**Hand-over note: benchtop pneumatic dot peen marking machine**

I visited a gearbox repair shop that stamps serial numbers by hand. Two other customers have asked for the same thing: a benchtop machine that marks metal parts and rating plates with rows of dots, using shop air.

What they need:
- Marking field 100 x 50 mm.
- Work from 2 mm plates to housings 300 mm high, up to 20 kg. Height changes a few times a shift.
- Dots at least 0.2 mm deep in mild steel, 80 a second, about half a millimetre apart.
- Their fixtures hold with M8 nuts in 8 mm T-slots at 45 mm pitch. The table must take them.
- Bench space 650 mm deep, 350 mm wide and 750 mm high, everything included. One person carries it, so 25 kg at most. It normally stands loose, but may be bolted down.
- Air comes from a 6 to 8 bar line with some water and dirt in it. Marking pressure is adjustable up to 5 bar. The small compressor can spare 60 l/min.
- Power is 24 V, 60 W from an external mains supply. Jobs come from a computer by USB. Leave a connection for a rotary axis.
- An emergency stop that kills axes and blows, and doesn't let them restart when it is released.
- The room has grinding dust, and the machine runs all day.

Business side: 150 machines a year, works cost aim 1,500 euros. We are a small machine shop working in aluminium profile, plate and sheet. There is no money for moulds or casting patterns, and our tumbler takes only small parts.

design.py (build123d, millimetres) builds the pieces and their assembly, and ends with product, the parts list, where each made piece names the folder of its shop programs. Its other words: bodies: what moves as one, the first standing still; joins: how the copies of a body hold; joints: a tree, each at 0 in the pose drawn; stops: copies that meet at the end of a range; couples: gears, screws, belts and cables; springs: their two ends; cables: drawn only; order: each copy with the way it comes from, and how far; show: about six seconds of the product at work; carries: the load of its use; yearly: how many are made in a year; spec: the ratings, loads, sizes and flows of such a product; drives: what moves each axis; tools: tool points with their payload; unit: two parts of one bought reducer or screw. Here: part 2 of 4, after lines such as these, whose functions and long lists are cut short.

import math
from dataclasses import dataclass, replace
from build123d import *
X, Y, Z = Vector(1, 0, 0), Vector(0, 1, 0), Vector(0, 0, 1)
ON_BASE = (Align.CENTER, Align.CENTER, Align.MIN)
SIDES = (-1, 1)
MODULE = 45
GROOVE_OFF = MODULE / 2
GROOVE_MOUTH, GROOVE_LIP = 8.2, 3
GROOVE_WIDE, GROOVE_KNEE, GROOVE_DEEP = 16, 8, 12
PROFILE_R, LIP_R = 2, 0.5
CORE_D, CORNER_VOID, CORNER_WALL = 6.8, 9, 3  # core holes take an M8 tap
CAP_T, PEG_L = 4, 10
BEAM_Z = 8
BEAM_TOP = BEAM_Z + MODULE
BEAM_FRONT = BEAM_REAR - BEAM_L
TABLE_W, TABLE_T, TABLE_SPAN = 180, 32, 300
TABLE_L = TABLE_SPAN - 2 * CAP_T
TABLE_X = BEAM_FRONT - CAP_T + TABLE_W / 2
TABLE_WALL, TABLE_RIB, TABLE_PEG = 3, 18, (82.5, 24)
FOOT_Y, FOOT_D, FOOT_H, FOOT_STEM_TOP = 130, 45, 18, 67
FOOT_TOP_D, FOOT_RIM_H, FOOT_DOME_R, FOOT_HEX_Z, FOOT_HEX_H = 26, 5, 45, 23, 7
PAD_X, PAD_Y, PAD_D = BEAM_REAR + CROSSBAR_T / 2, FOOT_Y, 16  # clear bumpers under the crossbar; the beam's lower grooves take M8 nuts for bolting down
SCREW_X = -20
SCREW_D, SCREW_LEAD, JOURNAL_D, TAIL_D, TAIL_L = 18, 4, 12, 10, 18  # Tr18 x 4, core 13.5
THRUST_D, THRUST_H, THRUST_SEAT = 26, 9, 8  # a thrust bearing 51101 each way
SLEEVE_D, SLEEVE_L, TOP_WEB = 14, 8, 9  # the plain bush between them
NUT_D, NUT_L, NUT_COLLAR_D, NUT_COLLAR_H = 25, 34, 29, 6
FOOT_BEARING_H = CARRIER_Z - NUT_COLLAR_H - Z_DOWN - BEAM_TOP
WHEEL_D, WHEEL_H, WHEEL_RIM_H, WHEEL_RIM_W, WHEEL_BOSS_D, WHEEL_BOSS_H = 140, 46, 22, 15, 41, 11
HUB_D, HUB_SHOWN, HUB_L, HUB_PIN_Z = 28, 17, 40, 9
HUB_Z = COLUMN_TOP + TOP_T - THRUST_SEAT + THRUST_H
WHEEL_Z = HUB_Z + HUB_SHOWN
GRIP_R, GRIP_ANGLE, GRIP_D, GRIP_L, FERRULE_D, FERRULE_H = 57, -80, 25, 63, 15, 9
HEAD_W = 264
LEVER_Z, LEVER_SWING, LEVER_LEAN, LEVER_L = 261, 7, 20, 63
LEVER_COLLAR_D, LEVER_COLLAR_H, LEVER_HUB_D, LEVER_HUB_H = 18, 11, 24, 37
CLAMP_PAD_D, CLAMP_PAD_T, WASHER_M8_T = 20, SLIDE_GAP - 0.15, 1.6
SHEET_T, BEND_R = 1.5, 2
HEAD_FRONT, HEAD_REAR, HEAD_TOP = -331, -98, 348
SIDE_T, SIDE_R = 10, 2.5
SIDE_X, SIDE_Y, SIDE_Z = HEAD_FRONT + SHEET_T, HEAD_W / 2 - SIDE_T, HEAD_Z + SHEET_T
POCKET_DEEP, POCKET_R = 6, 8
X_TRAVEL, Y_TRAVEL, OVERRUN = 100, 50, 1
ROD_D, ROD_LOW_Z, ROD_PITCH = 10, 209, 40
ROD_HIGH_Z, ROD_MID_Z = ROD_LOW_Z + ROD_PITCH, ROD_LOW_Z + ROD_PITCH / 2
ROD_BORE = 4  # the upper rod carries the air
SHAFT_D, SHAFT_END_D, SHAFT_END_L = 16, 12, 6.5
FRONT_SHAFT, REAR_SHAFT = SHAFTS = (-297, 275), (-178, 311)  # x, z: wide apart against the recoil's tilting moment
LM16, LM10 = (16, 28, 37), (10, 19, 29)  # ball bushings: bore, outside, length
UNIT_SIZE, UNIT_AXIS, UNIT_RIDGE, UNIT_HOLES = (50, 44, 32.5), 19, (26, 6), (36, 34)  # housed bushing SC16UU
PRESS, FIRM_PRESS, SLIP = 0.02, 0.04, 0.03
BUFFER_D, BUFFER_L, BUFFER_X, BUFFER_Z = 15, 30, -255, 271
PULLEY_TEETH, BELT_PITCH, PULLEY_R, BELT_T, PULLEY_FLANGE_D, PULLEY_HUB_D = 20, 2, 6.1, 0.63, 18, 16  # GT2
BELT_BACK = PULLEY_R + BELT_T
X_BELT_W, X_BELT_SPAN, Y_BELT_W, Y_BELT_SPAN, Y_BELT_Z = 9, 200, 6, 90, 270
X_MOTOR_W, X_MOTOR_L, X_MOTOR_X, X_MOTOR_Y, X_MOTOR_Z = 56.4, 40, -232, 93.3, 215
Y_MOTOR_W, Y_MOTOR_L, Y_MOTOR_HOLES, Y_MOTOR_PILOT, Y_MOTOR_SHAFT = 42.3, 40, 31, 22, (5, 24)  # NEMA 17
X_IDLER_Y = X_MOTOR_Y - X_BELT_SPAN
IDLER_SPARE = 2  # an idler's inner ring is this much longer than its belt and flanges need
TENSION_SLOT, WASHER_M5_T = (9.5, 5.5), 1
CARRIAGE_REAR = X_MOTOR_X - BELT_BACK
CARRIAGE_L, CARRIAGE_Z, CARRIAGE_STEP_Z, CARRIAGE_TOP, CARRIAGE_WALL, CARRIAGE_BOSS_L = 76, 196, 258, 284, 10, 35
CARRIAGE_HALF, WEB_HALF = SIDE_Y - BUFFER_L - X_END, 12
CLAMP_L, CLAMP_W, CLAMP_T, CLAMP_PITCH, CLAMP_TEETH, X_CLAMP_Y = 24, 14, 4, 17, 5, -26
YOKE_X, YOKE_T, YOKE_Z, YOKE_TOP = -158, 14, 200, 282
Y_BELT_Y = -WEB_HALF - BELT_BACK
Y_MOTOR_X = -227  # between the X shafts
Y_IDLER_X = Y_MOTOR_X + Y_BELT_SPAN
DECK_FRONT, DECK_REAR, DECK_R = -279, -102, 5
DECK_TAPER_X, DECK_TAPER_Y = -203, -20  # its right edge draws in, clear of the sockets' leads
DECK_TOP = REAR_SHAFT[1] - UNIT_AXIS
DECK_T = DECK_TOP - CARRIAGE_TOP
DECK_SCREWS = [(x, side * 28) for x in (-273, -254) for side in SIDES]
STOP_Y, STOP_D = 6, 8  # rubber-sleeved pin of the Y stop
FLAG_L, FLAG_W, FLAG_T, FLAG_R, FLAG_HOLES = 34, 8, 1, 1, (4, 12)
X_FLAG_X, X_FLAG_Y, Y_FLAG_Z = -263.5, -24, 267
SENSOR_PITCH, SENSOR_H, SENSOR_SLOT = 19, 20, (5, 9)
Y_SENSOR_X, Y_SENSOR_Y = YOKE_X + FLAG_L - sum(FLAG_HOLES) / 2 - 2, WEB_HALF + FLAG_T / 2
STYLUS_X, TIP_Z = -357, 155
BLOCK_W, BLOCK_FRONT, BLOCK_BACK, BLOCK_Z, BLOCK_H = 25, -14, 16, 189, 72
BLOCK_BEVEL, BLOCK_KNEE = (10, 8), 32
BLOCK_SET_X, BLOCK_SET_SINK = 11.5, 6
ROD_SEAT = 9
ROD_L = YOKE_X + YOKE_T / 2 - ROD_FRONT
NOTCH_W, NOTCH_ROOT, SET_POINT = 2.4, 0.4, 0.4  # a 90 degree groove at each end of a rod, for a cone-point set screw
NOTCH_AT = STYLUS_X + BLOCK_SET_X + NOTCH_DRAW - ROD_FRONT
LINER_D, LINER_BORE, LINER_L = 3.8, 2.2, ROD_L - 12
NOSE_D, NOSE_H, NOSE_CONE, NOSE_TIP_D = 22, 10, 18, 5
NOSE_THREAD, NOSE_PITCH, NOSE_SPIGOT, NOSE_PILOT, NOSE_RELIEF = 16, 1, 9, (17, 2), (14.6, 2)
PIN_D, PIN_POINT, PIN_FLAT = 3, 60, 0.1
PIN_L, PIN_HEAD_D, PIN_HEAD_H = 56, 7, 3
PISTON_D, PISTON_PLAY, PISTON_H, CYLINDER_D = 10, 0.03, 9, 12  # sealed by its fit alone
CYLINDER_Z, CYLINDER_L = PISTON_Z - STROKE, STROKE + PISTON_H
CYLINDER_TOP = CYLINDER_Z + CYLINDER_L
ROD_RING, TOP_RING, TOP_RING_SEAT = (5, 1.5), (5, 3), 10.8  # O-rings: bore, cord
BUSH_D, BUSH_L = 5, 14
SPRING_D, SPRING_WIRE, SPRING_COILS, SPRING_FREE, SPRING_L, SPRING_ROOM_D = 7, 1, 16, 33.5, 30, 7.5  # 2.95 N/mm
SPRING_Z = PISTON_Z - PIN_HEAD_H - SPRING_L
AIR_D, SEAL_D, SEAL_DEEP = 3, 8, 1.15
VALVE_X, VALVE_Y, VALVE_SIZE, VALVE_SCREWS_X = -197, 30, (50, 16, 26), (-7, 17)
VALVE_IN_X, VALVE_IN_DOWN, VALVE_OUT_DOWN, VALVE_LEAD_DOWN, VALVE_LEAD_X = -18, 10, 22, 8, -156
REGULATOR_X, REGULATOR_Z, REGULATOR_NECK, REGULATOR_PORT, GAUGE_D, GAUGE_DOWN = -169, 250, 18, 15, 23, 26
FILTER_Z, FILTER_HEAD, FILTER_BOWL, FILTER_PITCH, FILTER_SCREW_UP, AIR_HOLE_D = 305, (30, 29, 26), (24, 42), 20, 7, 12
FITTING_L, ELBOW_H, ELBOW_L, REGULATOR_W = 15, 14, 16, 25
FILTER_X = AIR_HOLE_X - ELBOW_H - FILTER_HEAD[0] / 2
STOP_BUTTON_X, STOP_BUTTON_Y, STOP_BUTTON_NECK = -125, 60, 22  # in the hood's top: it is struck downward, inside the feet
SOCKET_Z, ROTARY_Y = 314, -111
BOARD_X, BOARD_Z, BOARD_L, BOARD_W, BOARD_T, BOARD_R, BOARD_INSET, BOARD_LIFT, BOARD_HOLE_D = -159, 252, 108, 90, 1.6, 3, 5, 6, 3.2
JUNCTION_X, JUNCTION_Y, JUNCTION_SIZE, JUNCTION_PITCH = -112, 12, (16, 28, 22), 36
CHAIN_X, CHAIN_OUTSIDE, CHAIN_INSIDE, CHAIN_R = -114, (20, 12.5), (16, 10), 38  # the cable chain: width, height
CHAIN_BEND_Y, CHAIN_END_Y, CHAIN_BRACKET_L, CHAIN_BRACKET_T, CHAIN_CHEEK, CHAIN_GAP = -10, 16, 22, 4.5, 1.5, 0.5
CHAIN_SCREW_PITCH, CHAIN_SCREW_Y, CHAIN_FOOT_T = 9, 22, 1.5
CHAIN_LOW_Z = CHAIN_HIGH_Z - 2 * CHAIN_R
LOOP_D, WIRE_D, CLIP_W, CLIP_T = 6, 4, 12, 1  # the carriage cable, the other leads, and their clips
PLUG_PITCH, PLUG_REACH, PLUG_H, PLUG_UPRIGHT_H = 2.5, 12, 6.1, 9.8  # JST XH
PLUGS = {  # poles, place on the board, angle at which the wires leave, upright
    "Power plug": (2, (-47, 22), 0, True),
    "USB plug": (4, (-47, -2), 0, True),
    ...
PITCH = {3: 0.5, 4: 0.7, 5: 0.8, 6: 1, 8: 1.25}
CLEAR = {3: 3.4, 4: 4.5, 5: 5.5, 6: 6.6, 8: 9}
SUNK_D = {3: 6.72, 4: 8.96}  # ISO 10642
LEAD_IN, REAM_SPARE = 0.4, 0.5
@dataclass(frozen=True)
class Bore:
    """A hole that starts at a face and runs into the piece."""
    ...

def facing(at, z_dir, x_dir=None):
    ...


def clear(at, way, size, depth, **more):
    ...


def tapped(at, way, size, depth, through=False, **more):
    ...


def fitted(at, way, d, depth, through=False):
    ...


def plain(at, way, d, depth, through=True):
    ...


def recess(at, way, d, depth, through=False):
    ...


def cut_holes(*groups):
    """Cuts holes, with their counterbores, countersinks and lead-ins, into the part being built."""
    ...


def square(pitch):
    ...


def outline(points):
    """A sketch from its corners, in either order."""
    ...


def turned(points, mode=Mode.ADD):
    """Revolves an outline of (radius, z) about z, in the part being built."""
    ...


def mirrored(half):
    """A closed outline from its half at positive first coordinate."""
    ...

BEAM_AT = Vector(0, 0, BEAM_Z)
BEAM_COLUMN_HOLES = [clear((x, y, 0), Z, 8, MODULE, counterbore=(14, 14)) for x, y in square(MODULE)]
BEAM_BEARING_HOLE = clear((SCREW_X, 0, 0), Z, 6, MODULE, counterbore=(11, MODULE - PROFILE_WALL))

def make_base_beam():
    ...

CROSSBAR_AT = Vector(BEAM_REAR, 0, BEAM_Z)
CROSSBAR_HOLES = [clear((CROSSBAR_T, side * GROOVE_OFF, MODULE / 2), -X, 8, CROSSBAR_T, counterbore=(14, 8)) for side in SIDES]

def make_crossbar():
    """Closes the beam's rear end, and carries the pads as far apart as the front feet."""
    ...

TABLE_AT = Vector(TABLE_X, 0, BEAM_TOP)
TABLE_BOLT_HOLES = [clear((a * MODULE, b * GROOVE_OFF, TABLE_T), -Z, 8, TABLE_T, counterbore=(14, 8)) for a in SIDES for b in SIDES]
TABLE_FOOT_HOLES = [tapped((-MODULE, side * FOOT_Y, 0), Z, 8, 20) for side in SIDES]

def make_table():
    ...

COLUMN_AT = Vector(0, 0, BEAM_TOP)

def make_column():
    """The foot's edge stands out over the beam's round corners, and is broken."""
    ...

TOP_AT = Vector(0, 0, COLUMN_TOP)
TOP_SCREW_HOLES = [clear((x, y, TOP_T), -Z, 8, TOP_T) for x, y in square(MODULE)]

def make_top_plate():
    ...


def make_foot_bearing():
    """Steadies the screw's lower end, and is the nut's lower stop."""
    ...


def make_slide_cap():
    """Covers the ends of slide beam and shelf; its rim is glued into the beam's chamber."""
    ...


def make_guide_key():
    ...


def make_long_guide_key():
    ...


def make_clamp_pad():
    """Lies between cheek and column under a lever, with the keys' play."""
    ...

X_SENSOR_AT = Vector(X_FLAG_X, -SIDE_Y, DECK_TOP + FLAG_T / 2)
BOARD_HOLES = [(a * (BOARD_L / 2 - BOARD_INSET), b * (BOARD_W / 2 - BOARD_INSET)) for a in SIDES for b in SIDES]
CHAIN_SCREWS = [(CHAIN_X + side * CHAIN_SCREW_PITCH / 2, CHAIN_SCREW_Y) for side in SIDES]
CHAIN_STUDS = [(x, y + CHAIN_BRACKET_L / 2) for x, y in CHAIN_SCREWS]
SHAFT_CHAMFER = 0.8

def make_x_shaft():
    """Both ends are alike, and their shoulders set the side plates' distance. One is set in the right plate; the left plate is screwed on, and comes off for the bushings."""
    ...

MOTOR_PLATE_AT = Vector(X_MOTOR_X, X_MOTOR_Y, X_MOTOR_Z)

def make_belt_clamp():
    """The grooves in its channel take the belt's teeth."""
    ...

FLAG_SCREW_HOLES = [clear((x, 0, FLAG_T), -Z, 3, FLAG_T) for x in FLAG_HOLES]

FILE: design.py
def make_home_flag():
    with BuildPart() as part:
        with BuildSketch():
            RectangleRounded(FLAG_L, FLAG_W, FLAG_R, align=(Align.MIN, Align.CENTER))
        extrude(amount=FLAG_T)
        cut_holes(FLAG_SCREW_HOLES)
    return part.part


# ================================================================ head: Y axis
DECK_AT = Vector(Y_MOTOR_X, 0, CARRIAGE_TOP)


def on_deck(x, y, z=DECK_T):
    return (x - Y_MOTOR_X, y, z)


DECK_SCREW_HOLES = [clear(on_deck(x, y), -Z, 4, DECK_T) for x, y in DECK_SCREWS]
DECK_PILOT = recess((0, Y_BELT_Y, 0), Z, Y_MOTOR_PILOT + 0.2, DECK_T, through=True)
DECK_MOTOR_HOLES = [clear((x, Y_BELT_Y + y, 0), Z, 3, DECK_T, countersink=SUNK_D[3]) for x, y in square(Y_MOTOR_HOLES)]
DECK_VALVE_HOLES = [clear(on_deck(VALVE_X + x, VALVE_Y), -Z, 3, DECK_T, counterbore=(6.5, 3.2)) for x in VALVE_SCREWS_X]  # sunk under the Y motor's lead
DECK_WAYS = [plain(on_deck(x, y), -Z, 8, DECK_T) for x, y in ((VALVE_LEAD_X, VALVE_Y), (Y_SENSOR_X, Y_SENSOR_Y))]
UNIT_SCREWS = [(a * UNIT_HOLES[0] / 2, b * UNIT_HOLES[1] / 2) for a in SIDES for b in SIDES]
DECK_UNIT_HOLES = [tapped(on_deck(REAR_SHAFT[0] + x, y, 0), Z, 4, DECK_T, through=True) for x, y in UNIT_SCREWS]
DECK_CHAIN_HOLES = [tapped(on_deck(x, y, 0), Z, 3, DECK_T, through=True) for x, y in CHAIN_SCREWS]
DECK_SENSOR_HOLES = [tapped(on_deck(Y_SENSOR_X, Y_SENSOR_Y + end * SENSOR_PITCH / 2, 0), Z, 3, DECK_T, through=True) for end in SIDES]
DECK_JUNCTION_HOLES = [tapped(on_deck(JUNCTION_X, JUNCTION_Y + end * JUNCTION_PITCH / 2, 0), Z, 3, DECK_T, through=True) for end in SIDES]
DECK_FLAG_HOLES = [tapped(on_deck(X_FLAG_X, X_FLAG_Y - y, 0), Z, 3, DECK_T, through=True) for y in FLAG_HOLES]


def deck_outline():
    corners = [(DECK_FRONT, -CARRIAGE_HALF), (DECK_TAPER_X, -CARRIAGE_HALF), (DECK_REAR, DECK_TAPER_Y), (DECK_REAR, CARRIAGE_HALF), (DECK_FRONT, CARRIAGE_HALF)]
    with BuildSketch() as sketch:
        Polygon(*((x - Y_MOTOR_X, y) for x, y in corners), align=None)
        fillet(sketch.vertices(), DECK_R)
    return sketch.sketch


def deck_slots():
    """The idler's tensioning slot, and the slot whose ends stop the Y axis."""
    with BuildSketch() as sketch:
        with Locations((Y_BELT_SPAN, Y_BELT_Y)):
            SlotOverall(*TENSION_SLOT)
        with Locations((YOKE_X - Y_TRAVEL / 2 - Y_MOTOR_X, STOP_Y)):
            SlotOverall(Y_TRAVEL + 2 * OVERRUN + STOP_D, STOP_D + 1)
    return sketch.sketch


def make_deck():
    with BuildPart() as part:
        extrude(deck_outline(), DECK_T)
        extrude(deck_slots(), DECK_T, mode=Mode.SUBTRACT)
        cut_holes(DECK_SCREW_HOLES, [DECK_PILOT], DECK_MOTOR_HOLES, DECK_VALVE_HOLES, DECK_WAYS, DECK_UNIT_HOLES, DECK_CHAIN_HOLES, DECK_SENSOR_HOLES, DECK_JUNCTION_HOLES, DECK_FLAG_HOLES)
    return part.part


SPACER_D, SPACER_L = 10, CARRIAGE_TOP - Y_BELT_Z - Y_BELT_W / 2 - IDLER_SPARE


def make_idler_spacer():
    with BuildPart() as part:
        Cylinder(SPACER_D / 2, SPACER_L, align=ON_BASE)
        Hole(CLEAR[5] / 2)
    return part.part


YOKE_AT = Vector(YOKE_X, 0, ROD_LOW_Z)
YOKE_ROD_BORES = [fitted((-YOKE_T / 2, 0, z), X, ROD_D + 0.02, YOKE_T, through=True) for z in (0, ROD_PITCH)]
YOKE_SET_HOLES = [tapped((YOKE_T / 2 - NOTCH_AT, -WEB_HALF, z), Y, 4, WEB_HALF - ROD_D / 2 + 1, through=True) for z in (0, ROD_PITCH)]
YOKE_CLAMP_HOLES = [tapped((0, -WEB_HALF, Y_BELT_Z - ROD_LOW_Z + end * CLAMP_PITCH / 2), Y, 3, 8) for end in SIDES]
YOKE_FLAG_HOLES = [tapped((x - sum(FLAG_HOLES) / 2, WEB_HALF, Y_FLAG_Z - ROD_LOW_Z), -Y, 3, 7) for x in FLAG_HOLES]
YOKE_STOP_HOLE = fitted((0, STOP_Y, YOKE_TOP - ROD_LOW_Z), -Z, 4 - PRESS, 8)


def yoke_outline():
    with BuildSketch() as sketch:
        with Locations((0, YOKE_Z - ROD_LOW_Z)):
            Rectangle(2 * WEB_HALF, YOKE_TOP - YOKE_Z, align=(Align.CENTER, Align.MIN))
        fillet(sketch.vertices().group_by(Axis.Y)[0], DECK_R)
    return sketch.sketch


def make_yoke():
    with BuildPart() as part:
        extrude(Plane.YZ * yoke_outline(), YOKE_T / 2, both=True)
        cut_holes(YOKE_ROD_BORES, YOKE_SET_HOLES, YOKE_CLAMP_HOLES, YOKE_FLAG_HOLES, [YOKE_STOP_HOLE])
    return part.part


def notch(z):
    """The outline of a set screw's groove."""
    root = (ROD_D - NOTCH_W + NOTCH_ROOT) / 2
    return [(ROD_D / 2, z - NOTCH_W / 2), (root, z - NOTCH_ROOT / 2), (root, z + NOTCH_ROOT / 2), (ROD_D / 2, z + NOTCH_W / 2)]


def make_lower_rod():
    with BuildPart() as part:
        Cylinder(ROD_D / 2, ROD_L, align=ON_BASE)
        chamfer(part.edges().filter_by(GeomType.CIRCLE), SHAFT_CHAMFER)
        for z in (NOTCH_AT, ROD_L - NOTCH_AT):
            turned(notch(z), Mode.SUBTRACT)
    return part.part


ROD_PORT = tapped((0, 0, ROD_L), -Z, 5, 8)


def make_air_rod():
    """The upper rod: a hollow shaft with an M5 port at its rear end."""
    with BuildPart() as part:
        add(make_lower_rod())
        Hole(ROD_BORE / 2)
        cut_holes([ROD_PORT])
    return part.part


def make_rod_liner():
    """Set in the air rod with epoxy. It takes 1.6 cm3 off the room that each blow fills and vents, and leaves about as much."""
    with BuildPart() as part:
        Cylinder(LINER_D / 2, LINER_L, align=ON_BASE)
        Hole(LINER_BORE / 2)
    return part.part


# ================================================================ stylus
BLOCK_AT = Vector(STYLUS_X, 0, BLOCK_Z)
BLOCK_THREAD_L, BLOCK_CORE_L = NOSE_SPIGOT + 2, CYLINDER_Z - BLOCK_Z
BLOCK_REGISTER = fitted((0, 0, 0), Z, NOSE_PILOT[0], NOSE_PILOT[1] + 0.5)
BLOCK_CYLINDER_SEAT = fitted((0, 0, BLOCK_CORE_L), Z, CYLINDER_D, CYLINDER_L)
BLOCK_RING_SEAT = recess((0, 0, CYLINDER_TOP - BLOCK_Z), Z, TOP_RING_SEAT, TOP_RING[1])
BLOCK_ROD_SEATS = [fitted((BLOCK_BACK, 0, z - BLOCK_Z), -X, ROD_D + 0.02, ROD_SEAT) for z in (ROD_LOW_Z, ROD_HIGH_Z)]
BLOCK_SEAL_SEAT = recess((BLOCK_BACK - ROD_SEAT, 0, ROD_HIGH_Z - BLOCK_Z), -X, SEAL_D, SEAL_DEEP)
AIR_Z = CYLINDER_TOP + TOP_RING[1]
BLOCK_AIR_WAYS = [plain((0, 0, AIR_Z - BLOCK_Z), Z, AIR_D, ROD_HIGH_Z - AIR_Z + AIR_D / 2, through=False), plain((BLOCK_BACK, 0, ROD_HIGH_Z - BLOCK_Z), -X, AIR_D, BLOCK_BACK, through=False)]
BLOCK_SET_HOLES = [tapped((BLOCK_SET_X, -BLOCK_W / 2, z - BLOCK_Z), Y, 4, (BLOCK_W - ROD_D) / 2 + 1, through=True, countersink=BLOCK_SET_SINK) for z in (ROD_LOW_Z, ROD_HIGH_Z)]


def block_plan():
    return outline([(x, y) for y, x in mirrored([(BLOCK_W / 2, BLOCK_BACK), (BLOCK_W / 2, BLOCK_FRONT + BLOCK_BEVEL[0]), (BLOCK_W / 2 - BLOCK_BEVEL[1], BLOCK_FRONT)])])


def block_side():
    return outline([(BLOCK_FRONT, 0), (BLOCK_BACK, 0), (BLOCK_BACK, BLOCK_H), (BLOCK_FRONT + BLOCK_BEVEL[0], BLOCK_H), (BLOCK_FRONT, BLOCK_KNEE)])


def make_stylus_block():
    """Holds the air cylinder. Air comes in through the upper rod and down the middle."""
    with BuildPart() as part:
        extrude(block_plan(), BLOCK_H)
        extrude(Plane.XZ * block_side(), BLOCK_W, both=True, mode=Mode.INTERSECT)
        Cylinder(NOSE_THREAD / 2, BLOCK_THREAD_L, align=ON_BASE, mode=Mode.SUBTRACT)
        Cylinder((NOSE_THREAD - NOSE_PITCH) / 2, BLOCK_CORE_L, align=ON_BASE, mode=Mode.SUBTRACT)
        cut_holes([BLOCK_REGISTER, BLOCK_CYLINDER_SEAT, BLOCK_RING_SEAT, BLOCK_SEAL_SEAT], BLOCK_ROD_SEATS, BLOCK_AIR_WAYS, BLOCK_SET_HOLES)
    return part.part


CYLINDER_R, CYLINDER_CHAMFER = (CYLINDER_D - SLIP) / 2, 0.3


def make_cylinder():
    """The piston's bronze sleeve, set with retaining compound; a worn one is warmed and drawn."""
    with BuildPart() as part:
        Cylinder(CYLINDER_R, CYLINDER_L, align=ON_BASE)
        chamfer(part.edges().filter_by(GeomType.CIRCLE), CYLINDER_CHAMFER)
        Hole(PISTON_D / 2)
    return part.part


PILOT_R, PILOT_CHAMFER, RELIEF_TOP = (NOSE_PILOT[0] - SLIP) / 2, 0.3, NOSE_PILOT[1] + NOSE_RELIEF[1]
NOSE_THREAD_END = [(NOSE_THREAD / 2 - 0.8, NOSE_SPIGOT), (NOSE_THREAD / 2, NOSE_SPIGOT - 0.8)]
NOSE_UNDERCUT = [(NOSE_THREAD / 2, RELIEF_TOP), (NOSE_RELIEF[0] / 2, RELIEF_TOP), (NOSE_RELIEF[0] / 2, NOSE_PILOT[1])]
NOSE_BARREL = [(PILOT_R - PILOT_CHAMFER, NOSE_PILOT[1]), (PILOT_R, NOSE_PILOT[1] - PILOT_CHAMFER), (PILOT_R, 0), (NOSE_D / 2, 0)]
NOSE_POINT = [(NOSE_D / 2, -NOSE_H), (NOSE_TIP_D / 2, -NOSE_H - NOSE_CONE)]
BUSH_FLOOR = SPRING_Z - BUSH_L - BLOCK_Z
NOSE_BORES = [plain((0, 0, NOSE_SPIGOT), -Z, d, NOSE_SPIGOT - floor, through=False) for d, floor in (
    (SPRING_ROOM_D, SPRING_Z - BLOCK_Z), (BUSH_D, BUSH_FLOOR), (BUSH_D - 0.2, BUSH_FLOOR - REAM_SPARE), (PIN_D + 0.3, -NOSE_H - NOSE_CONE))]
NOSE_SPANNER_HOLE = plain((NOSE_D / 2, 0, -NOSE_H / 2), -X, 3, (NOSE_D - SPRING_ROOM_D) / 2 + 1)  # takes a hook spanner, and vents the room under the piston


def make_nose():
    """Centred by its pilot. It screws off dry, and pin, spring and piston drop out."""
    with BuildPart() as part:
        turned([(0, NOSE_SPIGOT), *NOSE_THREAD_END, *NOSE_UNDERCUT, *NOSE_BARREL, *NOSE_POINT, (0, -NOSE_H - NOSE_CONE)])
        cut_holes(NOSE_BORES, [NOSE_SPANNER_HOLE])
    return part.part


BUSH_OUTSIDE, BUSH_BORE, BUSH_CHAMFER = BUSH_D + 0.03, PIN_D + 0.06, 0.3  # the bore closes by 0.02 when the bush is pressed in


def make_guide_bush():
    with BuildPart() as part:
        Cylinder(BUSH_OUTSIDE / 2, BUSH_L, align=ON_BASE)
        chamfer(part.edges().filter_by(GeomType.CIRCLE).sort_by(Axis.Z)[0], BUSH_CHAMFER)
        Hole(BUSH_BORE / 2)
    return part.part


PISTON_R, PISTON_CHAMFER = (PISTON_D - PISTON_PLAY) / 2, 0.3


def make_piston():
    """Alike at both ends. It only bears on the pin's head, so that cylinder and guide bush needn't be in line."""
    with BuildPart() as part:
        Cylinder(PISTON_R, PISTON_H, align=ON_BASE)
        chamfer(part.edges().filter_by(GeomType.CIRCLE), PISTON_CHAMFER)
    return part.part


def make_return_spring():
    with BuildPart() as part:
        Cylinder(SPRING_D / 2, SPRING_L, align=ON_BASE)
        Hole(SPRING_D / 2 - SPRING_WIRE)
    return part.part


def make_control_board():
    with BuildPart() as part:
        with BuildSketch():
            RectangleRounded(BOARD_L, BOARD_W, BOARD_R)
            with Locations(*BOARD_HOLES):
                Circle(BOARD_HOLE_D / 2, mode=Mode.SUBTRACT)
        extrude(amount=BOARD_T)
    return part.part


# ================================================================ standard parts
CAP_HEAD = {3: (5.5, 2.5), 4: (7, 3), 5: (8.5, 4), 6: (10, 5), 8: (13, 6)}  # ISO 4762: head, key
BUTTON_HEAD = {4: (7.6, 2.2, 2.5), 8: (14, 4.4, 5)}  # ISO 7380: head, height, key
NUTS = {3: (5.5, 2.4), 5: (8, 4.7), 8: (13, 6.8)}  # flats, height of the thread


def hexagon(flats, z, height, mode=Mode.ADD):
    extrude(Plane.XY.offset(z) * outline([(flats / math.sqrt(3) * math.cos(k * math.pi / 3), flats / math.sqrt(3) * math.sin(k * math.pi / 3)) for k in range(6)]), height, dir=Z, mode=mode)


def round_bar(d, z, height, mode=Mode.ADD):
    with Locations((0, 0, min(z, z + height))):
        Cylinder(d / 2, abs(height), align=ON_BASE, mode=mode)


def shank(d, length):
    return [(0, -length), (0.4 * d, -length), (d / 2, 0.1 * d - length)]


def make_cap_screw(d, length):
    head, key = CAP_HEAD[d]
    with BuildPart() as part:
        turned([*shank(d, length), (d / 2, 0), (head / 2, 0), (head / 2, 0.9 * d), (head / 2 - 0.1 * d, d), (0, d)])
        hexagon(key, 0.45 * d, d, Mode.SUBTRACT)
    return part.part


def make_button_screw(d, length):
    head, high, key = BUTTON_HEAD[d]
    with BuildPart() as part:
        with BuildSketch(Plane.XZ):
            with BuildLine():
                Polyline((0.22 * head, high), (0, high), *shank(d, length), (d / 2, 0), (head / 2, 0), (head / 2, 0.15 * high))
                RadiusArc((0.22 * head, high), (head / 2, 0.15 * high), 0.6 * head)
            make_face()
        revolve(axis=Axis.Z)
        hexagon(key, 0.4 * high, high, Mode.SUBTRACT)
    return part.part


def make_sunk_screw(d, length):
    with BuildPart() as part:
        turned([*shank(d, length), (d / 2, (d - SUNK_D[d]) / 2), (SUNK_D[d] / 2, 0), (0, 0)])
        hexagon(2, -1.3, 2, Mode.SUBTRACT)
    return part.part


def make_set_screw(d, length):
    with BuildPart() as part:
        turned([*shank(d, length), (d / 2, 0), (0, 0)])
        hexagon(d / 2, -d / 2, d, Mode.SUBTRACT)
    return part.part


def make_cone_screw(d, length):
    """ISO 4027."""
    with BuildPart() as part:
        turned([(0, -length), (SET_POINT / 2, -length), (d / 2, (d - SET_POINT) / 2 - length), (d / 2, 0), (0, 0)])
        hexagon(d / 2, -d / 2, d, Mode.SUBTRACT)
    return part.part


def make_clinch_stud(d, length):
    """Its head lies flush in the sheet."""
    with BuildPart() as part:
        turned([(0, 0), (d / 2, 0), (d / 2, length - 0.12 * d), (0.38 * d, length), (0, length)])
    return part.part


def make_nut(d, nylon=0):
    """ISO 4032, or ISO 7040 with its nylon ring."""
    flats, high = NUTS[d]
    with BuildPart() as part:
        hexagon(flats, 0, high)
        if nylon:
            round_bar(flats - 0.5, high, nylon)
        Hole(d / 2)
    return part.part


def make_ring(bore, outside, high):
    with BuildPart() as part:
        Cylinder(outside / 2, high, align=ON_BASE)
        Hole(bore / 2)
    return part.part


def make_dowel(d, length):
    with BuildPart() as part:
        Cylinder(d / 2, length, align=ON_BASE)
        chamfer(part.edges().filter_by(GeomType.CIRCLE), d / 10)
    return part.part


def make_o_ring(bore, cord):
    with BuildPart() as part:
        Torus((bore + cord) / 2, cord / 2)
    return part.part


def make_panel_nut(bore, flats, high):
    with BuildPart() as part:
        hexagon(flats, 0, high)
        Hole(bore / 2)
    return part.part


SLOT_NUT_T = 6.5


def make_slot_nut():
    """M8 nut for groove 8; z = 0 bears on the groove's lips."""
    with BuildPart() as part:
        extrude(Plane.YZ * outline(mirrored([(7.5, 0), (7.5, -4.5), (5.5, -SLOT_NUT_T)])), 10, both=True)
        Hole(4)
    return part.part


def end_cap(wide, high, pegs):
    with BuildPart() as part:
        with BuildSketch():
            RectangleRounded(wide, high, PROFILE_R)
        extrude(amount=CAP_T)
        fillet(part.edges().group_by(Axis.Z)[-1], 1.2)
        with BuildSketch(), Locations(*pegs):
            Circle((CORE_D + 0.1) / 2)
        extrude(amount=-PEG_L)
    return part.part


def make_beam_cap():
    return end_cap(2 * MODULE, MODULE, [(side * GROOVE_OFF, 0) for side in SIDES])


def make_table_cap():
    """Notched at the slots, so that nuts slide in from the table's ends."""
    with BuildPart() as part:
        add(end_cap(TABLE_W, TABLE_T, [(side * TABLE_PEG[0], TABLE_PEG[1] - TABLE_T / 2) for side in SIDES]))
        with Locations((0, TABLE_T / 2, 0)), GridLocations(MODULE, 0, 4, 1):
            Box(GROOVE_WIDE + 1, 2 * GROOVE_DEEP + 1, 3 * CAP_T, mode=Mode.SUBTRACT)
    return part.part


def make_foot_base():
    with BuildPart() as part:
        with BuildSketch(Plane.XZ):
            with BuildLine():
                Polyline((FOOT_TOP_D / 2, FOOT_H), (4, FOOT_H), (4, 10), (0, 10), (0, 0), (FOOT_D / 2, 0), (FOOT_D / 2, FOOT_RIM_H))
                RadiusArc((FOOT_TOP_D / 2, FOOT_H), (FOOT_D / 2, FOOT_RIM_H), FOOT_DOME_R)
            make_face()
        revolve(axis=Axis.Z)
    return part.part


def make_foot_stem():
    with BuildPart() as part:
        round_bar(8, 10, FOOT_STEM_TOP - 10)
        round_bar(10, FOOT_H, FOOT_HEX_Z - FOOT_H)
        hexagon(12, FOOT_HEX_Z, FOOT_HEX_H)
    return part.part


def make_rubber_pad():
    with BuildPart() as part:
        turned([(0, 0), (PAD_D / 2, 0), (PAD_D / 2 - 1.3, -BEAM_Z), (0, -BEAM_Z)])
    return part.part


# The screw's origin is its upper shoulder, which bears under the lower thrust bearing.
SCREW_Z = HUB_Z - 2 * THRUST_H - TOP_WEB
CROSS_PIN_D = 4  # hub and screw are drilled and reamed together, with the bearings' play taken up
SCREW_THREAD_L = SCREW_Z - BEAM_TOP - FOOT_BEARING_H - 2


def make_lead_screw():
    """Its thread is left out"""
    top = HUB_Z + HUB_L - 2 - SCREW_Z
    with BuildPart() as part:
        round_bar(SCREW_D, 0, -SCREW_THREAD_L)
        round_bar(JOURNAL_D, 0, top)
        round_bar(TAIL_D, -SCREW_THREAD_L, -TAIL_L)
        chamfer([part.edges().filter_by(GeomType.CIRCLE).sort_by(Axis.Z)[k] for k in (0, -1)], SHAFT_CHAMFER)
        with Locations((0, 0, HUB_Z + HUB_PIN_Z - SCREW_Z)):
            Cylinder((CROSS_PIN_D - PRESS) / 2, HUB_D, rotation=(0, 90, 0), mode=Mode.SUBTRACT)
    return part.part


def make_lead_nut():
    with BuildPart() as part:
        round_bar(NUT_D, 0, NUT_L)
        round_bar(NUT_COLLAR_D, 0, -NUT_COLLAR_H)
        Hole(SCREW_D / 2 + 0.05)
    return part.part


def make_thrust_race(bore, outside):
    """Half of a thrust bearing: a washer with its share of the ball cage"""
    with BuildPart() as part:
        round_bar(outside, 0, 2.7)
        round_bar(outside - 2, 0, THRUST_H / 2)
        Hole(bore / 2)
    return part.part


def make_wheel_hub():
    with BuildPart() as part:
        turned([(JOURNAL_D / 2, 0), (THRUST_D / 2 - 1, 0), (HUB_D / 2, 1), (HUB_D / 2, HUB_L), (JOURNAL_D / 2, HUB_L)])
        with Locations((0, 0, HUB_PIN_Z)):
            Cylinder((CROSS_PIN_D - PRESS) / 2, HUB_D + 2, rotation=(0, 90, 0), mode=Mode.SUBTRACT)
    return part.part


def make_handwheel():
    rim, under, boss, hub_top = WHEEL_D / 2, WHEEL_H - WHEEL_RIM_H, WHEEL_BOSS_D / 2, HUB_L - HUB_SHOWN
    with BuildPart() as part:
        with BuildSketch(Plane.XZ) as section:
            Polygon((HUB_D / 2, 0), (boss, 0), (boss + 1, WHEEL_BOSS_H), (rim - WHEEL_RIM_W, under + 2), (rim - WHEEL_RIM_W + 4, under), (rim, under), (rim - 1, WHEEL_H),
                    (GRIP_R - 9, WHEEL_H), (GRIP_R - 12, under + 7), (boss, hub_top), (HUB_D / 2, hub_top), align=None)
            fillet(section.vertices().group_by(Axis.X)[-1] + section.vertices().group_by(Axis.X)[-2], 5)
            fillet(section.vertices().filter_by(lambda v: abs(v.Y - WHEEL_BOSS_H) < 0.01), 8)
        revolve(axis=Axis.Z)
        with Locations((GRIP_R, 0, WHEEL_H)):
            Cylinder(4, 2 * 14, mode=Mode.SUBTRACT)
    return part.part


def make_grip_pin():
    with BuildPart() as part:
        round_bar(8, 0, -10)
        round_bar(FERRULE_D, 0, FERRULE_H)
        round_bar(10, FERRULE_H, GRIP_L - 12)
        round_bar(13, FERRULE_H + GRIP_L - 12, 4)
    return part.part


def make_grip():
    with BuildPart() as part:
        with BuildSketch(Plane.XZ):
            with BuildLine():
                Polyline((GRIP_D / 2 - 4, GRIP_L), (6.7, GRIP_L), (6.7, GRIP_L - 12.2), (5.05, GRIP_L - 12.2), (5.05, 0.2), (8.5, 0.2))
                ThreePointArc((8.5, 0.2), (GRIP_D / 2, 0.62 * GRIP_L), (GRIP_D / 2 - 1.2, GRIP_L - 3))
                RadiusArc((GRIP_D / 2 - 4, GRIP_L), (GRIP_D / 2 - 1.2, GRIP_L - 3), 3.2)
            make_face()
        revolve(axis=Axis.Z)
    return part.part


def make_lever_stud():
    with BuildPart() as part:
        turned([*shank(8, 25), (4, 0), (LEVER_COLLAR_D / 2, 0), (LEVER_COLLAR_D / 2, LEVER_COLLAR_H), (5, LEVER_COLLAR_H), (5, LEVER_COLLAR_H + LEVER_HUB_H - 1), (0, LEVER_COLLAR_H + LEVER_HUB_H - 1)])
        hexagon(4, LEVER_COLLAR_H + LEVER_HUB_H - 4, 4, Mode.SUBTRACT)
    return part.part


def make_clamp_lever():
    low, high = LEVER_COLLAR_H, LEVER_COLLAR_H + LEVER_HUB_H
    arm = Plane(origin=(0, 0, high - 14), x_dir=Y, z_dir=(math.cos(math.radians(LEVER_LEAN)), 0, math.sin(math.radians(LEVER_LEAN))))
    with BuildPart() as part:
        with BuildSketch(Plane.XZ):
            with BuildLine():
                Polyline((7.5, high), (0, high), (0, low), (LEVER_HUB_D / 2 - 1, low))
                ThreePointArc((LEVER_HUB_D / 2 - 1, low), (LEVER_HUB_D / 2, low + 12), (7.5, high))
            make_face()
        revolve(axis=Axis.Z)
        with BuildSketch(arm):
            Ellipse(7, 9)
        with BuildSketch(arm.offset(LEVER_L)):
            Ellipse(4.5, 4.5)
        loft()
        with Locations(arm.offset(LEVER_L)):
            Sphere(6.5)
        round_bar(10, 0, high, Mode.SUBTRACT)
    return part.part


def make_ball_bushing(bore, outside, length):
    with BuildPart() as part:
        round_bar(outside, 0, length)
        chamfer(part.edges().filter_by(GeomType.CIRCLE), LEAD_IN)
        for z in (3.5, length - 4.8):
            round_bar(outside, z, 1.3, Mode.SUBTRACT)
            round_bar(outside - 1, z, 1.3)
        Hole(bore / 2 + 0.02)
    return part.part


def make_bushing_unit():
    """A ball bushing in its block; z = 0 is the block's seat, the shaft runs along y."""
    wide, long, high = UNIT_SIZE
    with BuildPart() as part:
        Box(wide, long, high, align=ON_BASE)
        Box(UNIT_RIDGE[0], long, high + UNIT_RIDGE[1], align=ON_BASE)
        chamfer(part.edges().filter_by(Axis.Y).group_by(Axis.Z)[-1], 4)
        with Locations(*UNIT_SCREWS):
            Hole(4.3 / 2)
        for side in SIDES:
            cut_holes([Bore(Vector(0, side * long / 2, UNIT_AXIS), Y * -side, SHAFT_D + 0.04, long / 2, counterbore=(LM16[1], (long - LM16[2]) / 2))])
    return part.part


def make_buffer():
    with BuildPart() as part:
        round_bar(BUFFER_D, 0, BUFFER_L)
        round_bar(4, 0, -5)
    return part.part


def make_stator(wide, length, pitch, thread, pilot, shaft, corner):
    """A stepper's case; z = 0 is its flange, the shaft points to +z."""
    with BuildPart() as part:
        Box(wide, wide, length, align=(Align.CENTER, Align.CENTER, Align.MAX))
        chamfer(part.edges().filter_by(Axis.Z), corner)
        round_bar(pilot, 0, 1.6)
        round_bar(0.6 * wide + 0.4, -7.8, 15.6 - length, Mode.SUBTRACT)
        round_bar(shaft + 0.06, 2, 1 - length, Mode.SUBTRACT)
        with Locations(*square(pitch)):
            Cylinder(thread / 2, 2 * (thread + 2), mode=Mode.SUBTRACT)
    return part.part


def make_rotor(wide, length, shaft, reach):
    with BuildPart() as part:
        round_bar(shaft, reach, 3.5 - length - reach)
        round_bar(0.6 * wide, -8, 16 - length)
        with Locations((shaft / 2 - 0.5, 0, 2)):
            Box(1, shaft, reach, align=(Align.MIN, Align.CENTER, Align.MIN), mode=Mode.SUBTRACT)
    return part.part


PULLEY_HUB_L = 6


def toothed_wheel(belt, bore, hub):
    """A flanged GT2 wheel; z = 0 is the middle of the belt, a hub points to -z."""
    half = belt / 2 + 0.5
    with BuildPart() as part:
        with BuildSketch():
            Circle(PULLEY_R)
            with PolarLocations(PULLEY_R - 0.2, PULLEY_TEETH):
                Circle(0.555, mode=Mode.SUBTRACT)
        extrude(amount=half, both=True)
        for end in SIDES:
            round_bar(PULLEY_FLANGE_D, end * half, end)
        if hub:
            round_bar(PULLEY_HUB_D, -half - 1, -hub)
            with Locations((0, 0, -half - 1 - hub / 2)):
                Cylinder(1.5, PULLEY_HUB_D, rotation=(0, 90, 0), align=ON_BASE, mode=Mode.SUBTRACT)
        Hole(bore / 2)
    return part.part


def make_pulley(belt, shaft):
    return toothed_wheel(belt, shaft, PULLEY_HUB_L)


def make_idler(belt):
    return toothed_wheel(belt, 8.06, 0)


def make_idler_ring(belt):
    with BuildPart() as part:
        Cylinder(4, belt + 2 * IDLER_SPARE)
        Hole(2.55)
    return part.part


def make_belt(span, wide):
    """Its teeth are left out"""
    with BuildPart() as part:
        with BuildSketch(), Locations((span / 2, 0)):
            SlotCenterToCenter(span, 2 * BELT_BACK)
            SlotCenterToCenter(span, 2 * PULLEY_R, mode=Mode.SUBTRACT)
        extrude(amount=wide / 2, both=True)
    return part.part


def make_home_sensor():
    """Slotted optical switch; the flag passes along y."""
    with BuildPart() as part:
        Box(25.4, 7, 3, align=ON_BASE)
        Box(13, 7, SENSOR_H, align=ON_BASE)
        with Locations((0, 0, SENSOR_H)):
            Box(SENSOR_SLOT[0], 7, 2 * SENSOR_SLOT[1], mode=Mode.SUBTRACT)
        with GridLocations(SENSOR_PITCH, 0, 2, 1):
            Hole(1.6)
    return part.part


def make_pin():
    point, neck = (PIN_D - PIN_FLAT) / 2 / math.tan(math.radians(PIN_POINT / 2)), PIN_L - PIN_HEAD_H
    with BuildPart() as part:
        turned([(0, 0), (PIN_FLAT / 2, 0), (PIN_D / 2, point), (PIN_D / 2, neck), (PIN_HEAD_D / 2, neck), (PIN_HEAD_D / 2, PIN_L), (0, PIN_L)])
        chamfer(part.edges().group_by(Axis.Z)[-1], 0.5)
    return part.part


VALVE_AT = Vector(VALVE_X, VALVE_Y, CARRIAGE_TOP)
VALVE_PORTS = [  # supply, work, exhaust
    plain((VALVE_IN_X, VALVE_SIZE[1] / 2, -VALVE_IN_DOWN), -Y, 5, 6), plain((VALVE_SIZE[0] / 2, 0, -VALVE_OUT_DOWN), -X, 5, 6), plain((VALVE_IN_X, 0, -VALVE_SIZE[2]), Z, 5, 6)]
VALVE_THREADS = [plain((x, 0, 0), -Z, 3, 6) for x in VALVE_SCREWS_X]


def make_valve():
    with BuildPart() as part:
        Box(*VALVE_SIZE, align=(Align.CENTER, Align.CENTER, Align.MAX))
        fillet(part.edges().filter_by(Axis.X), 1.5)
        cut_holes(VALVE_PORTS, VALVE_THREADS)
    return part.part


def make_fitting():
    """Straight push-in fitting, M5 to 4 mm tube."""
    with BuildPart() as part:
        round_bar(5, 0, -4)
        hexagon(8, 0, 5)
        round_bar(8, 5, FITTING_L - 5)
        round_bar(4, 4, FITTING_L, Mode.SUBTRACT)
        Hole(1.25)
    return part.part


def make_elbow():
    """Swivel elbow, M5 to 6 mm tube; the tube leaves along x."""
    with BuildPart() as part:
        round_bar(5, 0, -4)
        hexagon(8, 0, 7)
        round_bar(9, 7, ELBOW_H - 1)
        with Locations(facing((0, 0, ELBOW_H), X)):
            Cylinder(5.2, ELBOW_L, align=ON_BASE)
            Cylinder(1.3, ELBOW_L, align=ON_BASE, mode=Mode.SUBTRACT)
        with Locations(facing((5, 0, ELBOW_H), X)):
            Cylinder(3, ELBOW_L, align=ON_BASE, mode=Mode.SUBTRACT)
        round_bar(2.5, -4, ELBOW_H + 6, Mode.SUBTRACT)
    return part.part


def make_silencer():
    with BuildPart() as part:
        round_bar(5, 0, -4)
        hexagon(8, 0, 3)
        with Locations((0, 0, 3)):
            Cone(3.5, 2.5, 8, align=ON_BASE)
    return part.part


PANEL_T = SIDE_T - POCKET_DEEP
REGULATOR_DEEP, GAUGE_H, GAUGE_TICKS, GAUGE_SWEEP = 26, 8, 13, 270
REGULATOR_PORTS = [plain((side * REGULATOR_W / 2, 0, -REGULATOR_PORT), X * -side, 5, 6) for side in SIDES]

def make_regulator():
    """z = 0 bears on the inside of the panel; neck, knob and gauge pass through it."""
    dial = GAUGE_H - 2
    with BuildPart() as part:
        with Locations((0, GAUGE_DOWN / 2, 0)):
            Box(REGULATOR_W, REGULATOR_W + GAUGE_DOWN, REGULATOR_DEEP, align=(Align.CENTER, Align.CENTER, Align.MAX))
        chamfer(part.edges().filter_by(Axis.Z), 3)
        round_bar(REGULATOR_NECK, 0, 12)
        round_bar(16, 12, 20)
        with Locations((0, 0, 16)), PolarLocations(8.7, 10):
            Cylinder(1.5, 20, align=ON_BASE, mode=Mode.SUBTRACT)
        with Locations((0, GAUGE_DOWN, 0)):
            round_bar(GAUGE_D, 0, GAUGE_H)
            round_bar(GAUGE_D - 2, dial, GAUGE_H, Mode.SUBTRACT)
        with Locations(Pos(0, GAUGE_DOWN, dial) * Rot(0, 0, -90 - GAUGE_SWEEP / 2)):
            Box(GAUGE_D / 3, 0.8, 0.8, align=(Align.MIN, Align.CENTER, Align.MIN))
            with PolarLocations(GAUGE_D / 2 - 2.5, GAUGE_TICKS, angular_range=GAUGE_SWEEP, endpoint=True):
                Box(2, 0.4, 0.6, mode=Mode.SUBTRACT)
        cut_holes(REGULATOR_PORTS)
    return part.part


FILTER_AT = Vector(FILTER_X, HEAD_W / 2 + FILTER_HEAD[1] / 2, FILTER_Z)
FILTER_PORTS = [plain((side * FILTER_HEAD[0] / 2, 0, 0), X * -side, 5, 6) for side in SIDES]  # inlet, outlet
FILTER_HOLES = [clear((end * FILTER_PITCH / 2, FILTER_HEAD[1] / 2, FILTER_SCREW_UP), -Y, 4, FILTER_HEAD[1], counterbore=(8, 4)) for end in SIDES]


def make_filter():
    """The origin lies between its ports; bowl and drain hang below."""
    low = -FILTER_HEAD[2] / 2 - FILTER_BOWL[1]
    with BuildPart() as part:
        Box(*FILTER_HEAD)
        chamfer(part.edges().filter_by(Axis.Y), 3)
        round_bar(FILTER_BOWL[0], 0, low)
        fillet(part.edges().group_by(Axis.Z)[0], 8)
        round_bar(6, low, -10)
        cut_holes(FILTER_PORTS, FILTER_HOLES)
    return part.part


STOP_BUTTON_DEEP = 28


def make_stop_button():
    """z = 0 bears on the outside of the panel."""
    with BuildPart() as part:
        turned([(0, -STOP_BUTTON_DEEP), (10, -STOP_BUTTON_DEEP), (10, -14), (STOP_BUTTON_NECK / 2, -14), (STOP_BUTTON_NECK / 2, 0), (14, 0), (14, 3), (9, 5), (9, 10), (15, 12), (15, 17), (11, 20), (0, 21)])
    return part.part


def make_panel_socket(thread, collar, outside, inside, bore):
    """z = 0 bears on the outside of the panel."""
    with BuildPart() as part:
        round_bar(thread, 0, -8)
        round_bar(thread - 1.5, -8, 8 - inside)
        round_bar(collar, 0, 2)
        if outside > 2:
            round_bar(thread, 2, outside - 2)
        round_bar(bore, outside, -9, Mode.SUBTRACT)
    return part.part


def make_junction():
    with BuildPart() as part:
        Box(*JUNCTION_SIZE, align=ON_BASE)
        fillet(part.edges().filter_by(Axis.Z), 2)
        Box(10, JUNCTION_PITCH + 8, 3, align=ON_BASE)
        with GridLocations(0, JUNCTION_PITCH, 1, 2):
            Hole(1.7)
    return part.part


def make_plug(poles, upright):
    """A keyed header, its pins in a row along y; the plug is drawn in one with it"""
    wide = (poles + 1) * PLUG_PITCH - 0.1
    with BuildPart() as part:
        if upright:
            Box(5.8, wide, 7, align=ON_BASE)
            Box(4.1, wide - 1.8, PLUG_UPRIGHT_H, align=ON_BASE)
        else:
            with Locations((-2.3, 0, 0)):
                Box(11.5, wide, PLUG_H, align=(Align.MIN, Align.CENTER, Align.MIN))
            with Locations((0, 0, PLUG_H / 2)):
                Box(PLUG_REACH, wide - 1.8, 4.1, align=(Align.MIN, Align.CENTER, Align.CENTER))
    return part.part


CHAIN_AT = Vector(CHAIN_X, CHAIN_BEND_Y, CHAIN_LOW_Z + CHAIN_R)
CHAIN_BRACKET_AT = Vector(CHAIN_X, CHAIN_END_Y + CHAIN_BRACKET_L / 2, CARRIAGE_TOP)
CHAIN_BRACKET_W, CHAIN_BRACKET_H = CHAIN_OUTSIDE[0] + 2 * CHAIN_CHEEK + CHAIN_GAP, CHAIN_BRACKET_T + CHAIN_GAP + CHAIN_OUTSIDE[1]
CHAIN_BRACKET_HOLES = [clear(Vector(x, y, CARRIAGE_TOP - CHAIN_BRACKET_T) - CHAIN_BRACKET_AT, Z, 3, CHAIN_BRACKET_T, countersink=SUNK_D[3]) for x, y in CHAIN_SCREWS]


def chain_side(high):
    """A band along the chain's two runs and its bend, seen along x."""
    run = CHAIN_END_Y - CHAIN_BEND_Y
    with BuildSketch(Plane.YZ) as sketch:
        for r, mode in ((CHAIN_R + high / 2, Mode.ADD), (CHAIN_R - high / 2, Mode.SUBTRACT)):
            with Locations((CHAIN_R, 0)):
                SlotCenterToCenter(2 * CHAIN_R, 2 * r, mode=mode)
        with Locations((run, 0)):
            Rectangle(4 * CHAIN_R, 4 * CHAIN_R, align=(Align.MIN, Align.CENTER), mode=Mode.SUBTRACT)
    return sketch.sketch


def make_cable_chain():
    """About the middle of its bend, with the carriage in mid-travel; its links and its fixed bracket are drawn as one"""
    run, floor = CHAIN_END_Y - CHAIN_BEND_Y, SIDE_Z - CHAIN_AT.Z
    with BuildPart() as part:
        extrude(chain_side(CHAIN_OUTSIDE[1]), CHAIN_OUTSIDE[0] / 2, both=True)
        with Locations((0, run - CHAIN_CHEEK, floor)):
            Box(CHAIN_BRACKET_W, CHAIN_BRACKET_L + CHAIN_CHEEK, CHAIN_BRACKET_H, align=(Align.CENTER, Align.MIN, Align.MIN))
        with Locations((0, run, floor + CHAIN_FOOT_T)):
            Box(CHAIN_OUTSIDE[0], CHAIN_BRACKET_L, CHAIN_BRACKET_H, align=(Align.CENTER, Align.MIN, Align.MIN), mode=Mode.SUBTRACT)
        extrude(chain_side(CHAIN_INSIDE[1]), CHAIN_INSIDE[0] / 2, both=True, mode=Mode.SUBTRACT)
        cut_holes([clear(Vector(x, y, SIDE_Z) - CHAIN_AT, Z, 3, CHAIN_FOOT_T) for x, y in CHAIN_STUDS])
    return part.part


def make_chain_bracket():
    """The chain's moving end, under the deck; cable and tube are tied to it."""
    with BuildPart() as part:
        Box(CHAIN_BRACKET_W, CHAIN_BRACKET_L, CHAIN_BRACKET_H, align=(Align.CENTER, Align.CENTER, Align.MAX))
        with Locations((0, 0, -CHAIN_BRACKET_T)):
            Box(CHAIN_BRACKET_W - 2 * CHAIN_CHEEK, CHAIN_BRACKET_L, CHAIN_BRACKET_H, align=(Align.CENTER, Align.CENTER, Align.MAX), mode=Mode.SUBTRACT)
        cut_holes(CHAIN_BRACKET_HOLES)
    return part.part


def make_clip(d):
    """The lead runs along x, and snaps in from above."""
    with BuildPart() as part:
        Box(CLIP_W, CLIP_W, CLIP_T, align=ON_BASE)
        Box(CLIP_W / 2, d + 2 * CLIP_T, CLIP_T + d, align=ON_BASE)
        with Locations(facing((0, 0, CLIP_T + d / 2), X)):
            Cylinder(d / 2 + 0.05, CLIP_W, mode=Mode.SUBTRACT)
        with Locations((0, 0, CLIP_T + d / 2)):
            Box(CLIP_W, 0.7 * d, d, align=ON_BASE, mode=Mode.SUBTRACT)
    return part.part


def make_standoff():
    with BuildPart() as part:
        hexagon(5.5, 0, BOARD_LIFT)
        round_bar(3, 0, -5)
        round_bar(3, BOARD_LIFT, -5.2, Mode.SUBTRACT)
    return part.part


# ================================================================ places
def seats(origin, holes, lift=0):
    return [hole.seat(origin, lift) for hole in holes]


def set_seats(origin, holes, gap, length):
    """Set screws whose tips bear on what lies gap below the face."""
    return [hole.seat(origin, length - gap) for hole in holes]


def notch_seats(origin, holes, wall, draw=0):
    """Cone-point screws in the rods' grooves."""
    return set_seats(origin, holes, wall + (NOTCH_W - SET_POINT) / 2 - draw, 6)


def thread(male, d, pitch, start, end):
    return {"male": male, "d": d, "pitch": pitch, "from": list(start), "to": list(end)}


def threads_in(holes):
    return [thread(False, h.d, PITCH[h.d], h.at, h.at + h.way * h.depth) for h in holes]


WHEEL_TURN = Pos(SCREW_X, 0, 0) * Rot(0, 0, GRIP_ANGLE)
GRIP_PLACE = WHEEL_TURN * Pos(GRIP_R, 0, WHEEL_Z + WHEEL_H)
LEVER_HANG = Vector(math.sin(math.radians(LEVER_SWING)), 0, -math.cos(math.radians(LEVER_SWING)))
X_MOTOR_PLACE = Pos(MOTOR_PLATE_AT)
X_PULLEY_AT, X_IDLER_AT = Vector(X_MOTOR_X, X_MOTOR_Y, ROD_MID_Z), Vector(X_MOTOR_X, X_IDLER_Y, ROD_MID_Z)
Y_MOTOR_PLACE = facing((Y_MOTOR_X, Y_BELT_Y, DECK_TOP), -Z, X)
Y_PULLEY_AT, Y_IDLER_AT = Vector(Y_MOTOR_X, Y_BELT_Y, Y_BELT_Z), Vector(Y_IDLER_X, Y_BELT_Y, Y_BELT_Z)
X_CLAMP_PLACE = facing((CARRIAGE_REAR, X_CLAMP_Y, ROD_MID_Z), X, Z)
Y_CLAMP_PLACE = facing((YOKE_X, -WEB_HALF, Y_BELT_Z), -Y, Z)
X_FLAG_PLACE = facing((X_FLAG_X, X_FLAG_Y, DECK_TOP), Z, -Y)
Y_FLAG_PLACE = facing((YOKE_X - sum(FLAG_HOLES) / 2, WEB_HALF, Y_FLAG_Z), Y, X)
X_SENSOR_PLACE = facing(X_SENSOR_AT, Y, Z)
Y_SENSOR_PLACE = facing((Y_SENSOR_X, Y_SENSOR_Y, CARRIAGE_TOP), -Z, Y)
REGULATOR_PLACE = facing((REGULATOR_X, SIDE_Y + POCKET_DEEP, REGULATOR_Z), Y, X)
BOARD_PLACE = facing((BOARD_X, BOARD_LIFT - SIDE_Y, BOARD_Z), Y, -X)
ORIGIN = Vector()


def lever_place(side, y):
    return facing((GROOVE_OFF, side * y, LEVER_Z), Y * side, LEVER_HANG)


def pulley_screw(belt, shaft, length):
    return facing((shaft / 2 - 0.5 + length, 0, -belt / 2 - 1.5 - PULLEY_HUB_L / 2), X)


def rear_place(y, inside=False):
    return facing((HEAD_REAR - SHEET_T, y, SOCKET_Z), -X, Z) if inside else facing((HEAD_REAR, y, SOCKET_Z), X, Z)


def plug_place(name):
    poles, (x, y), turn, upright = PLUGS[name]
    return BOARD_PLACE * Pos(x, y, BOARD_T) * Rot(0, 0, turn)


def plug(name):
    return plug_place(name) * make_plug(PLUGS[name][0], PLUGS[name][3])


MOTOR_RUN, CARRIAGE_RUN, STOP_RUN = (plug_place(f"{name} plug").position.X for name in ("Motor", "Carriage", "Stop"))
DECK_RUN, HOOD_Z = 35, HEAD_TOP - SHEET_T  # clips keep the leads off the moving parts
FLOOR_CLIPS = [facing((MOTOR_RUN, y, SIDE_Z), Z, Y) for y in (-70, -15, 40)]
DECK_CLIPS = [Pos(x, DECK_RUN, DECK_TOP) for x in (-192, -168)]
HOOD_CLIPS = [facing((STOP_RUN, y, HOOD_Z), -Z, Y) for y in (-75, -15)]
CABLE_CLIPS = [facing((CARRIAGE_RUN, y, SIDE_Z), Z, Y) for y in (-48, -9, 30)]
STOP_BUTTON_PLACE = Pos(STOP_BUTTON_X, STOP_BUTTON_Y, HEAD_TOP)
VALVE_ELBOW = facing(VALVE_AT + VALVE_PORTS[0].at, Y, X)
REGULATOR_ELBOWS = [facing((REGULATOR_X + side * REGULATOR_W / 2, SIDE_Y + POCKET_DEEP - REGULATOR_PORT, REGULATOR_Z), X * side, Z * -side) for side in SIDES]  # inlet, outlet
FILTER_ELBOWS = [facing(FILTER_AT + port.at, -port.way, way) for port, way in zip(FILTER_PORTS, (-Z, -Y))]  # the first takes the supply hose


if __name__ == "__main__":
    m3x6, m3x8, m3x10 = (make_cap_screw(3, length) for length in (6, 8, 10))
    m4x8, m4x12, m4x16, m4x30, m4x40 = (make_cap_screw(4, length) for length in (8, 12, 16, 30, 40))
    m5x10, m5x16, m5x20, m5x30, m5x35 = (make_cap_screw(5, length) for length in (10, 16, 20, 30, 35))
    m6x16, m8x25, m8x35, m8x50 = make_cap_screw(6, 16), make_cap_screw(8, 25), make_cap_screw(8, 35), make_cap_screw(8, 50)
    cover_screw, top_screw, sunk_screw = make_button_screw(4, 10), make_button_screw(8, 20), make_sunk_screw(3, 12)
    set_m3, cone_m4, set_m5, stud = make_set_screw(3, 5), make_cone_screw(4, 6), make_set_screw(5, 6), make_clinch_stud(3, 6)
    nut_m3, nut_m5, nut_m8, slot_nut, dowel = make_nut(3), make_nut(5, 1.5), make_nut(8), make_slot_nut(), make_dowel(4, 16)
    beam_cap, table_cap, slide_cap, foot_base, foot_stem = make_beam_cap(), make_table_cap(), make_slide_cap(), make_foot_base(), make_foot_stem()
    key, long_key, clamp_pad, washer, lever, lever_stud = make_guide_key(), make_long_guide_key(), make_clamp_pad(), make_ring(8.4, 16, WASHER_M8_T), make_clamp_lever(), make_lever_stud()
    x_shaft, lm16, lm10, buffer = make_x_shaft(), make_ball_bushing(*LM16), make_ball_bushing(*LM10), make_buffer()
    belt_clamp, flag, sensor, standoff, fitting, elbow = make_belt_clamp(), make_home_flag(), make_home_sensor(), make_standoff(), make_fitting(), make_elbow()
    housing_washer, shaft_washer = make_thrust_race(JOURNAL_D + 1, THRUST_D), make_thrust_race(JOURNAL_D, THRUST_D - 0.2)
    socket_nut, pad, idler_washer = make_panel_nut(12, 15, 3), make_rubber_pad(), make_ring(5.3, 10, WASHER_M5_T)
    lead_clip, cable_clip = make_clip(WIRE_D), make_clip(LOOP_D)
    assembly = Compound(children=[
        Pos(BEAM_AT) * make_base_beam(),  # Base beam-1
        facing((BEAM_FRONT, 0, BEAM_Z + MODULE / 2), -X, Y) * beam_cap,  # Beam cap-1
        Pos(CROSSBAR_AT) * make_crossbar(),  # Crossbar-1
        *[place * m8x25 for place in seats(CROSSBAR_AT, CROSSBAR_HOLES)],  # Crossbar screw
        *[Pos(PAD_X, side * PAD_Y, BEAM_Z) * pad for side in SIDES],  # Rubber pad
        Pos(TABLE_AT) * make_table(),  # Table-1
        *[facing((TABLE_X, side * TABLE_L / 2, BEAM_TOP + TABLE_T / 2), Y * side, X * -side) * table_cap for side in SIDES],  # Table cap
        *[place * m8x35 for place in seats(TABLE_AT, TABLE_BOLT_HOLES)],  # Table screw
        *[Pos(TABLE_X + hole.at.X, hole.at.Y, BEAM_TOP - GROOVE_LIP) * slot_nut for hole in TABLE_BOLT_HOLES],  # Slot nut
        *[Pos(TABLE_X - MODULE, side * FOOT_Y, 0) * foot_base for side in SIDES],  # Foot base
        *[Pos(TABLE_X - MODULE, side * FOOT_Y, 0) * foot_stem for side in SIDES],  # Foot stem
        *[place * nut_m8 for place in seats(TABLE_AT, TABLE_FOOT_HOLES)],  # Foot nut
        Pos(SCREW_X, 0, BEAM_TOP) * make_foot_bearing(),  # Foot bearing-1
        BEAM_BEARING_HOLE.seat(BEAM_AT) * m6x16,  # Foot bearing screw-1
        Pos(COLUMN_AT) * make_column(),  # Column-1
        *[place * m8x50 for place in seats(BEAM_AT, BEAM_COLUMN_HOLES)],  # Column screw
        Pos(TOP_AT) * make_top_plate(),  # Top plate-1
        *[place * top_screw for place in seats(TOP_AT, TOP_SCREW_HOLES)],  # Top plate screw
        Pos(SCREW_X, 0, SCREW_Z + THRUST_H + (TOP_WEB - SLEEVE_L) / 2) * make_ring(JOURNAL_D + 0.06, SLEEVE_D + FIRM_PRESS, SLEEVE_L),  # Top bush-1
        Pos(SCREW_X, 0, HUB_Z - THRUST_H) * housing_washer,  # Thrust housing washer-1
        facing((SCREW_X, 0, HUB_Z), -Z) * shaft_washer,  # Thrust shaft washer-1
        facing((SCREW_X, 0, SCREW_Z + THRUST_H), -Z) * housing_washer,  # Thrust housing washer-2
        Pos(SCREW_X, 0, SCREW_Z) * shaft_washer,  # Thrust shaft washer-2
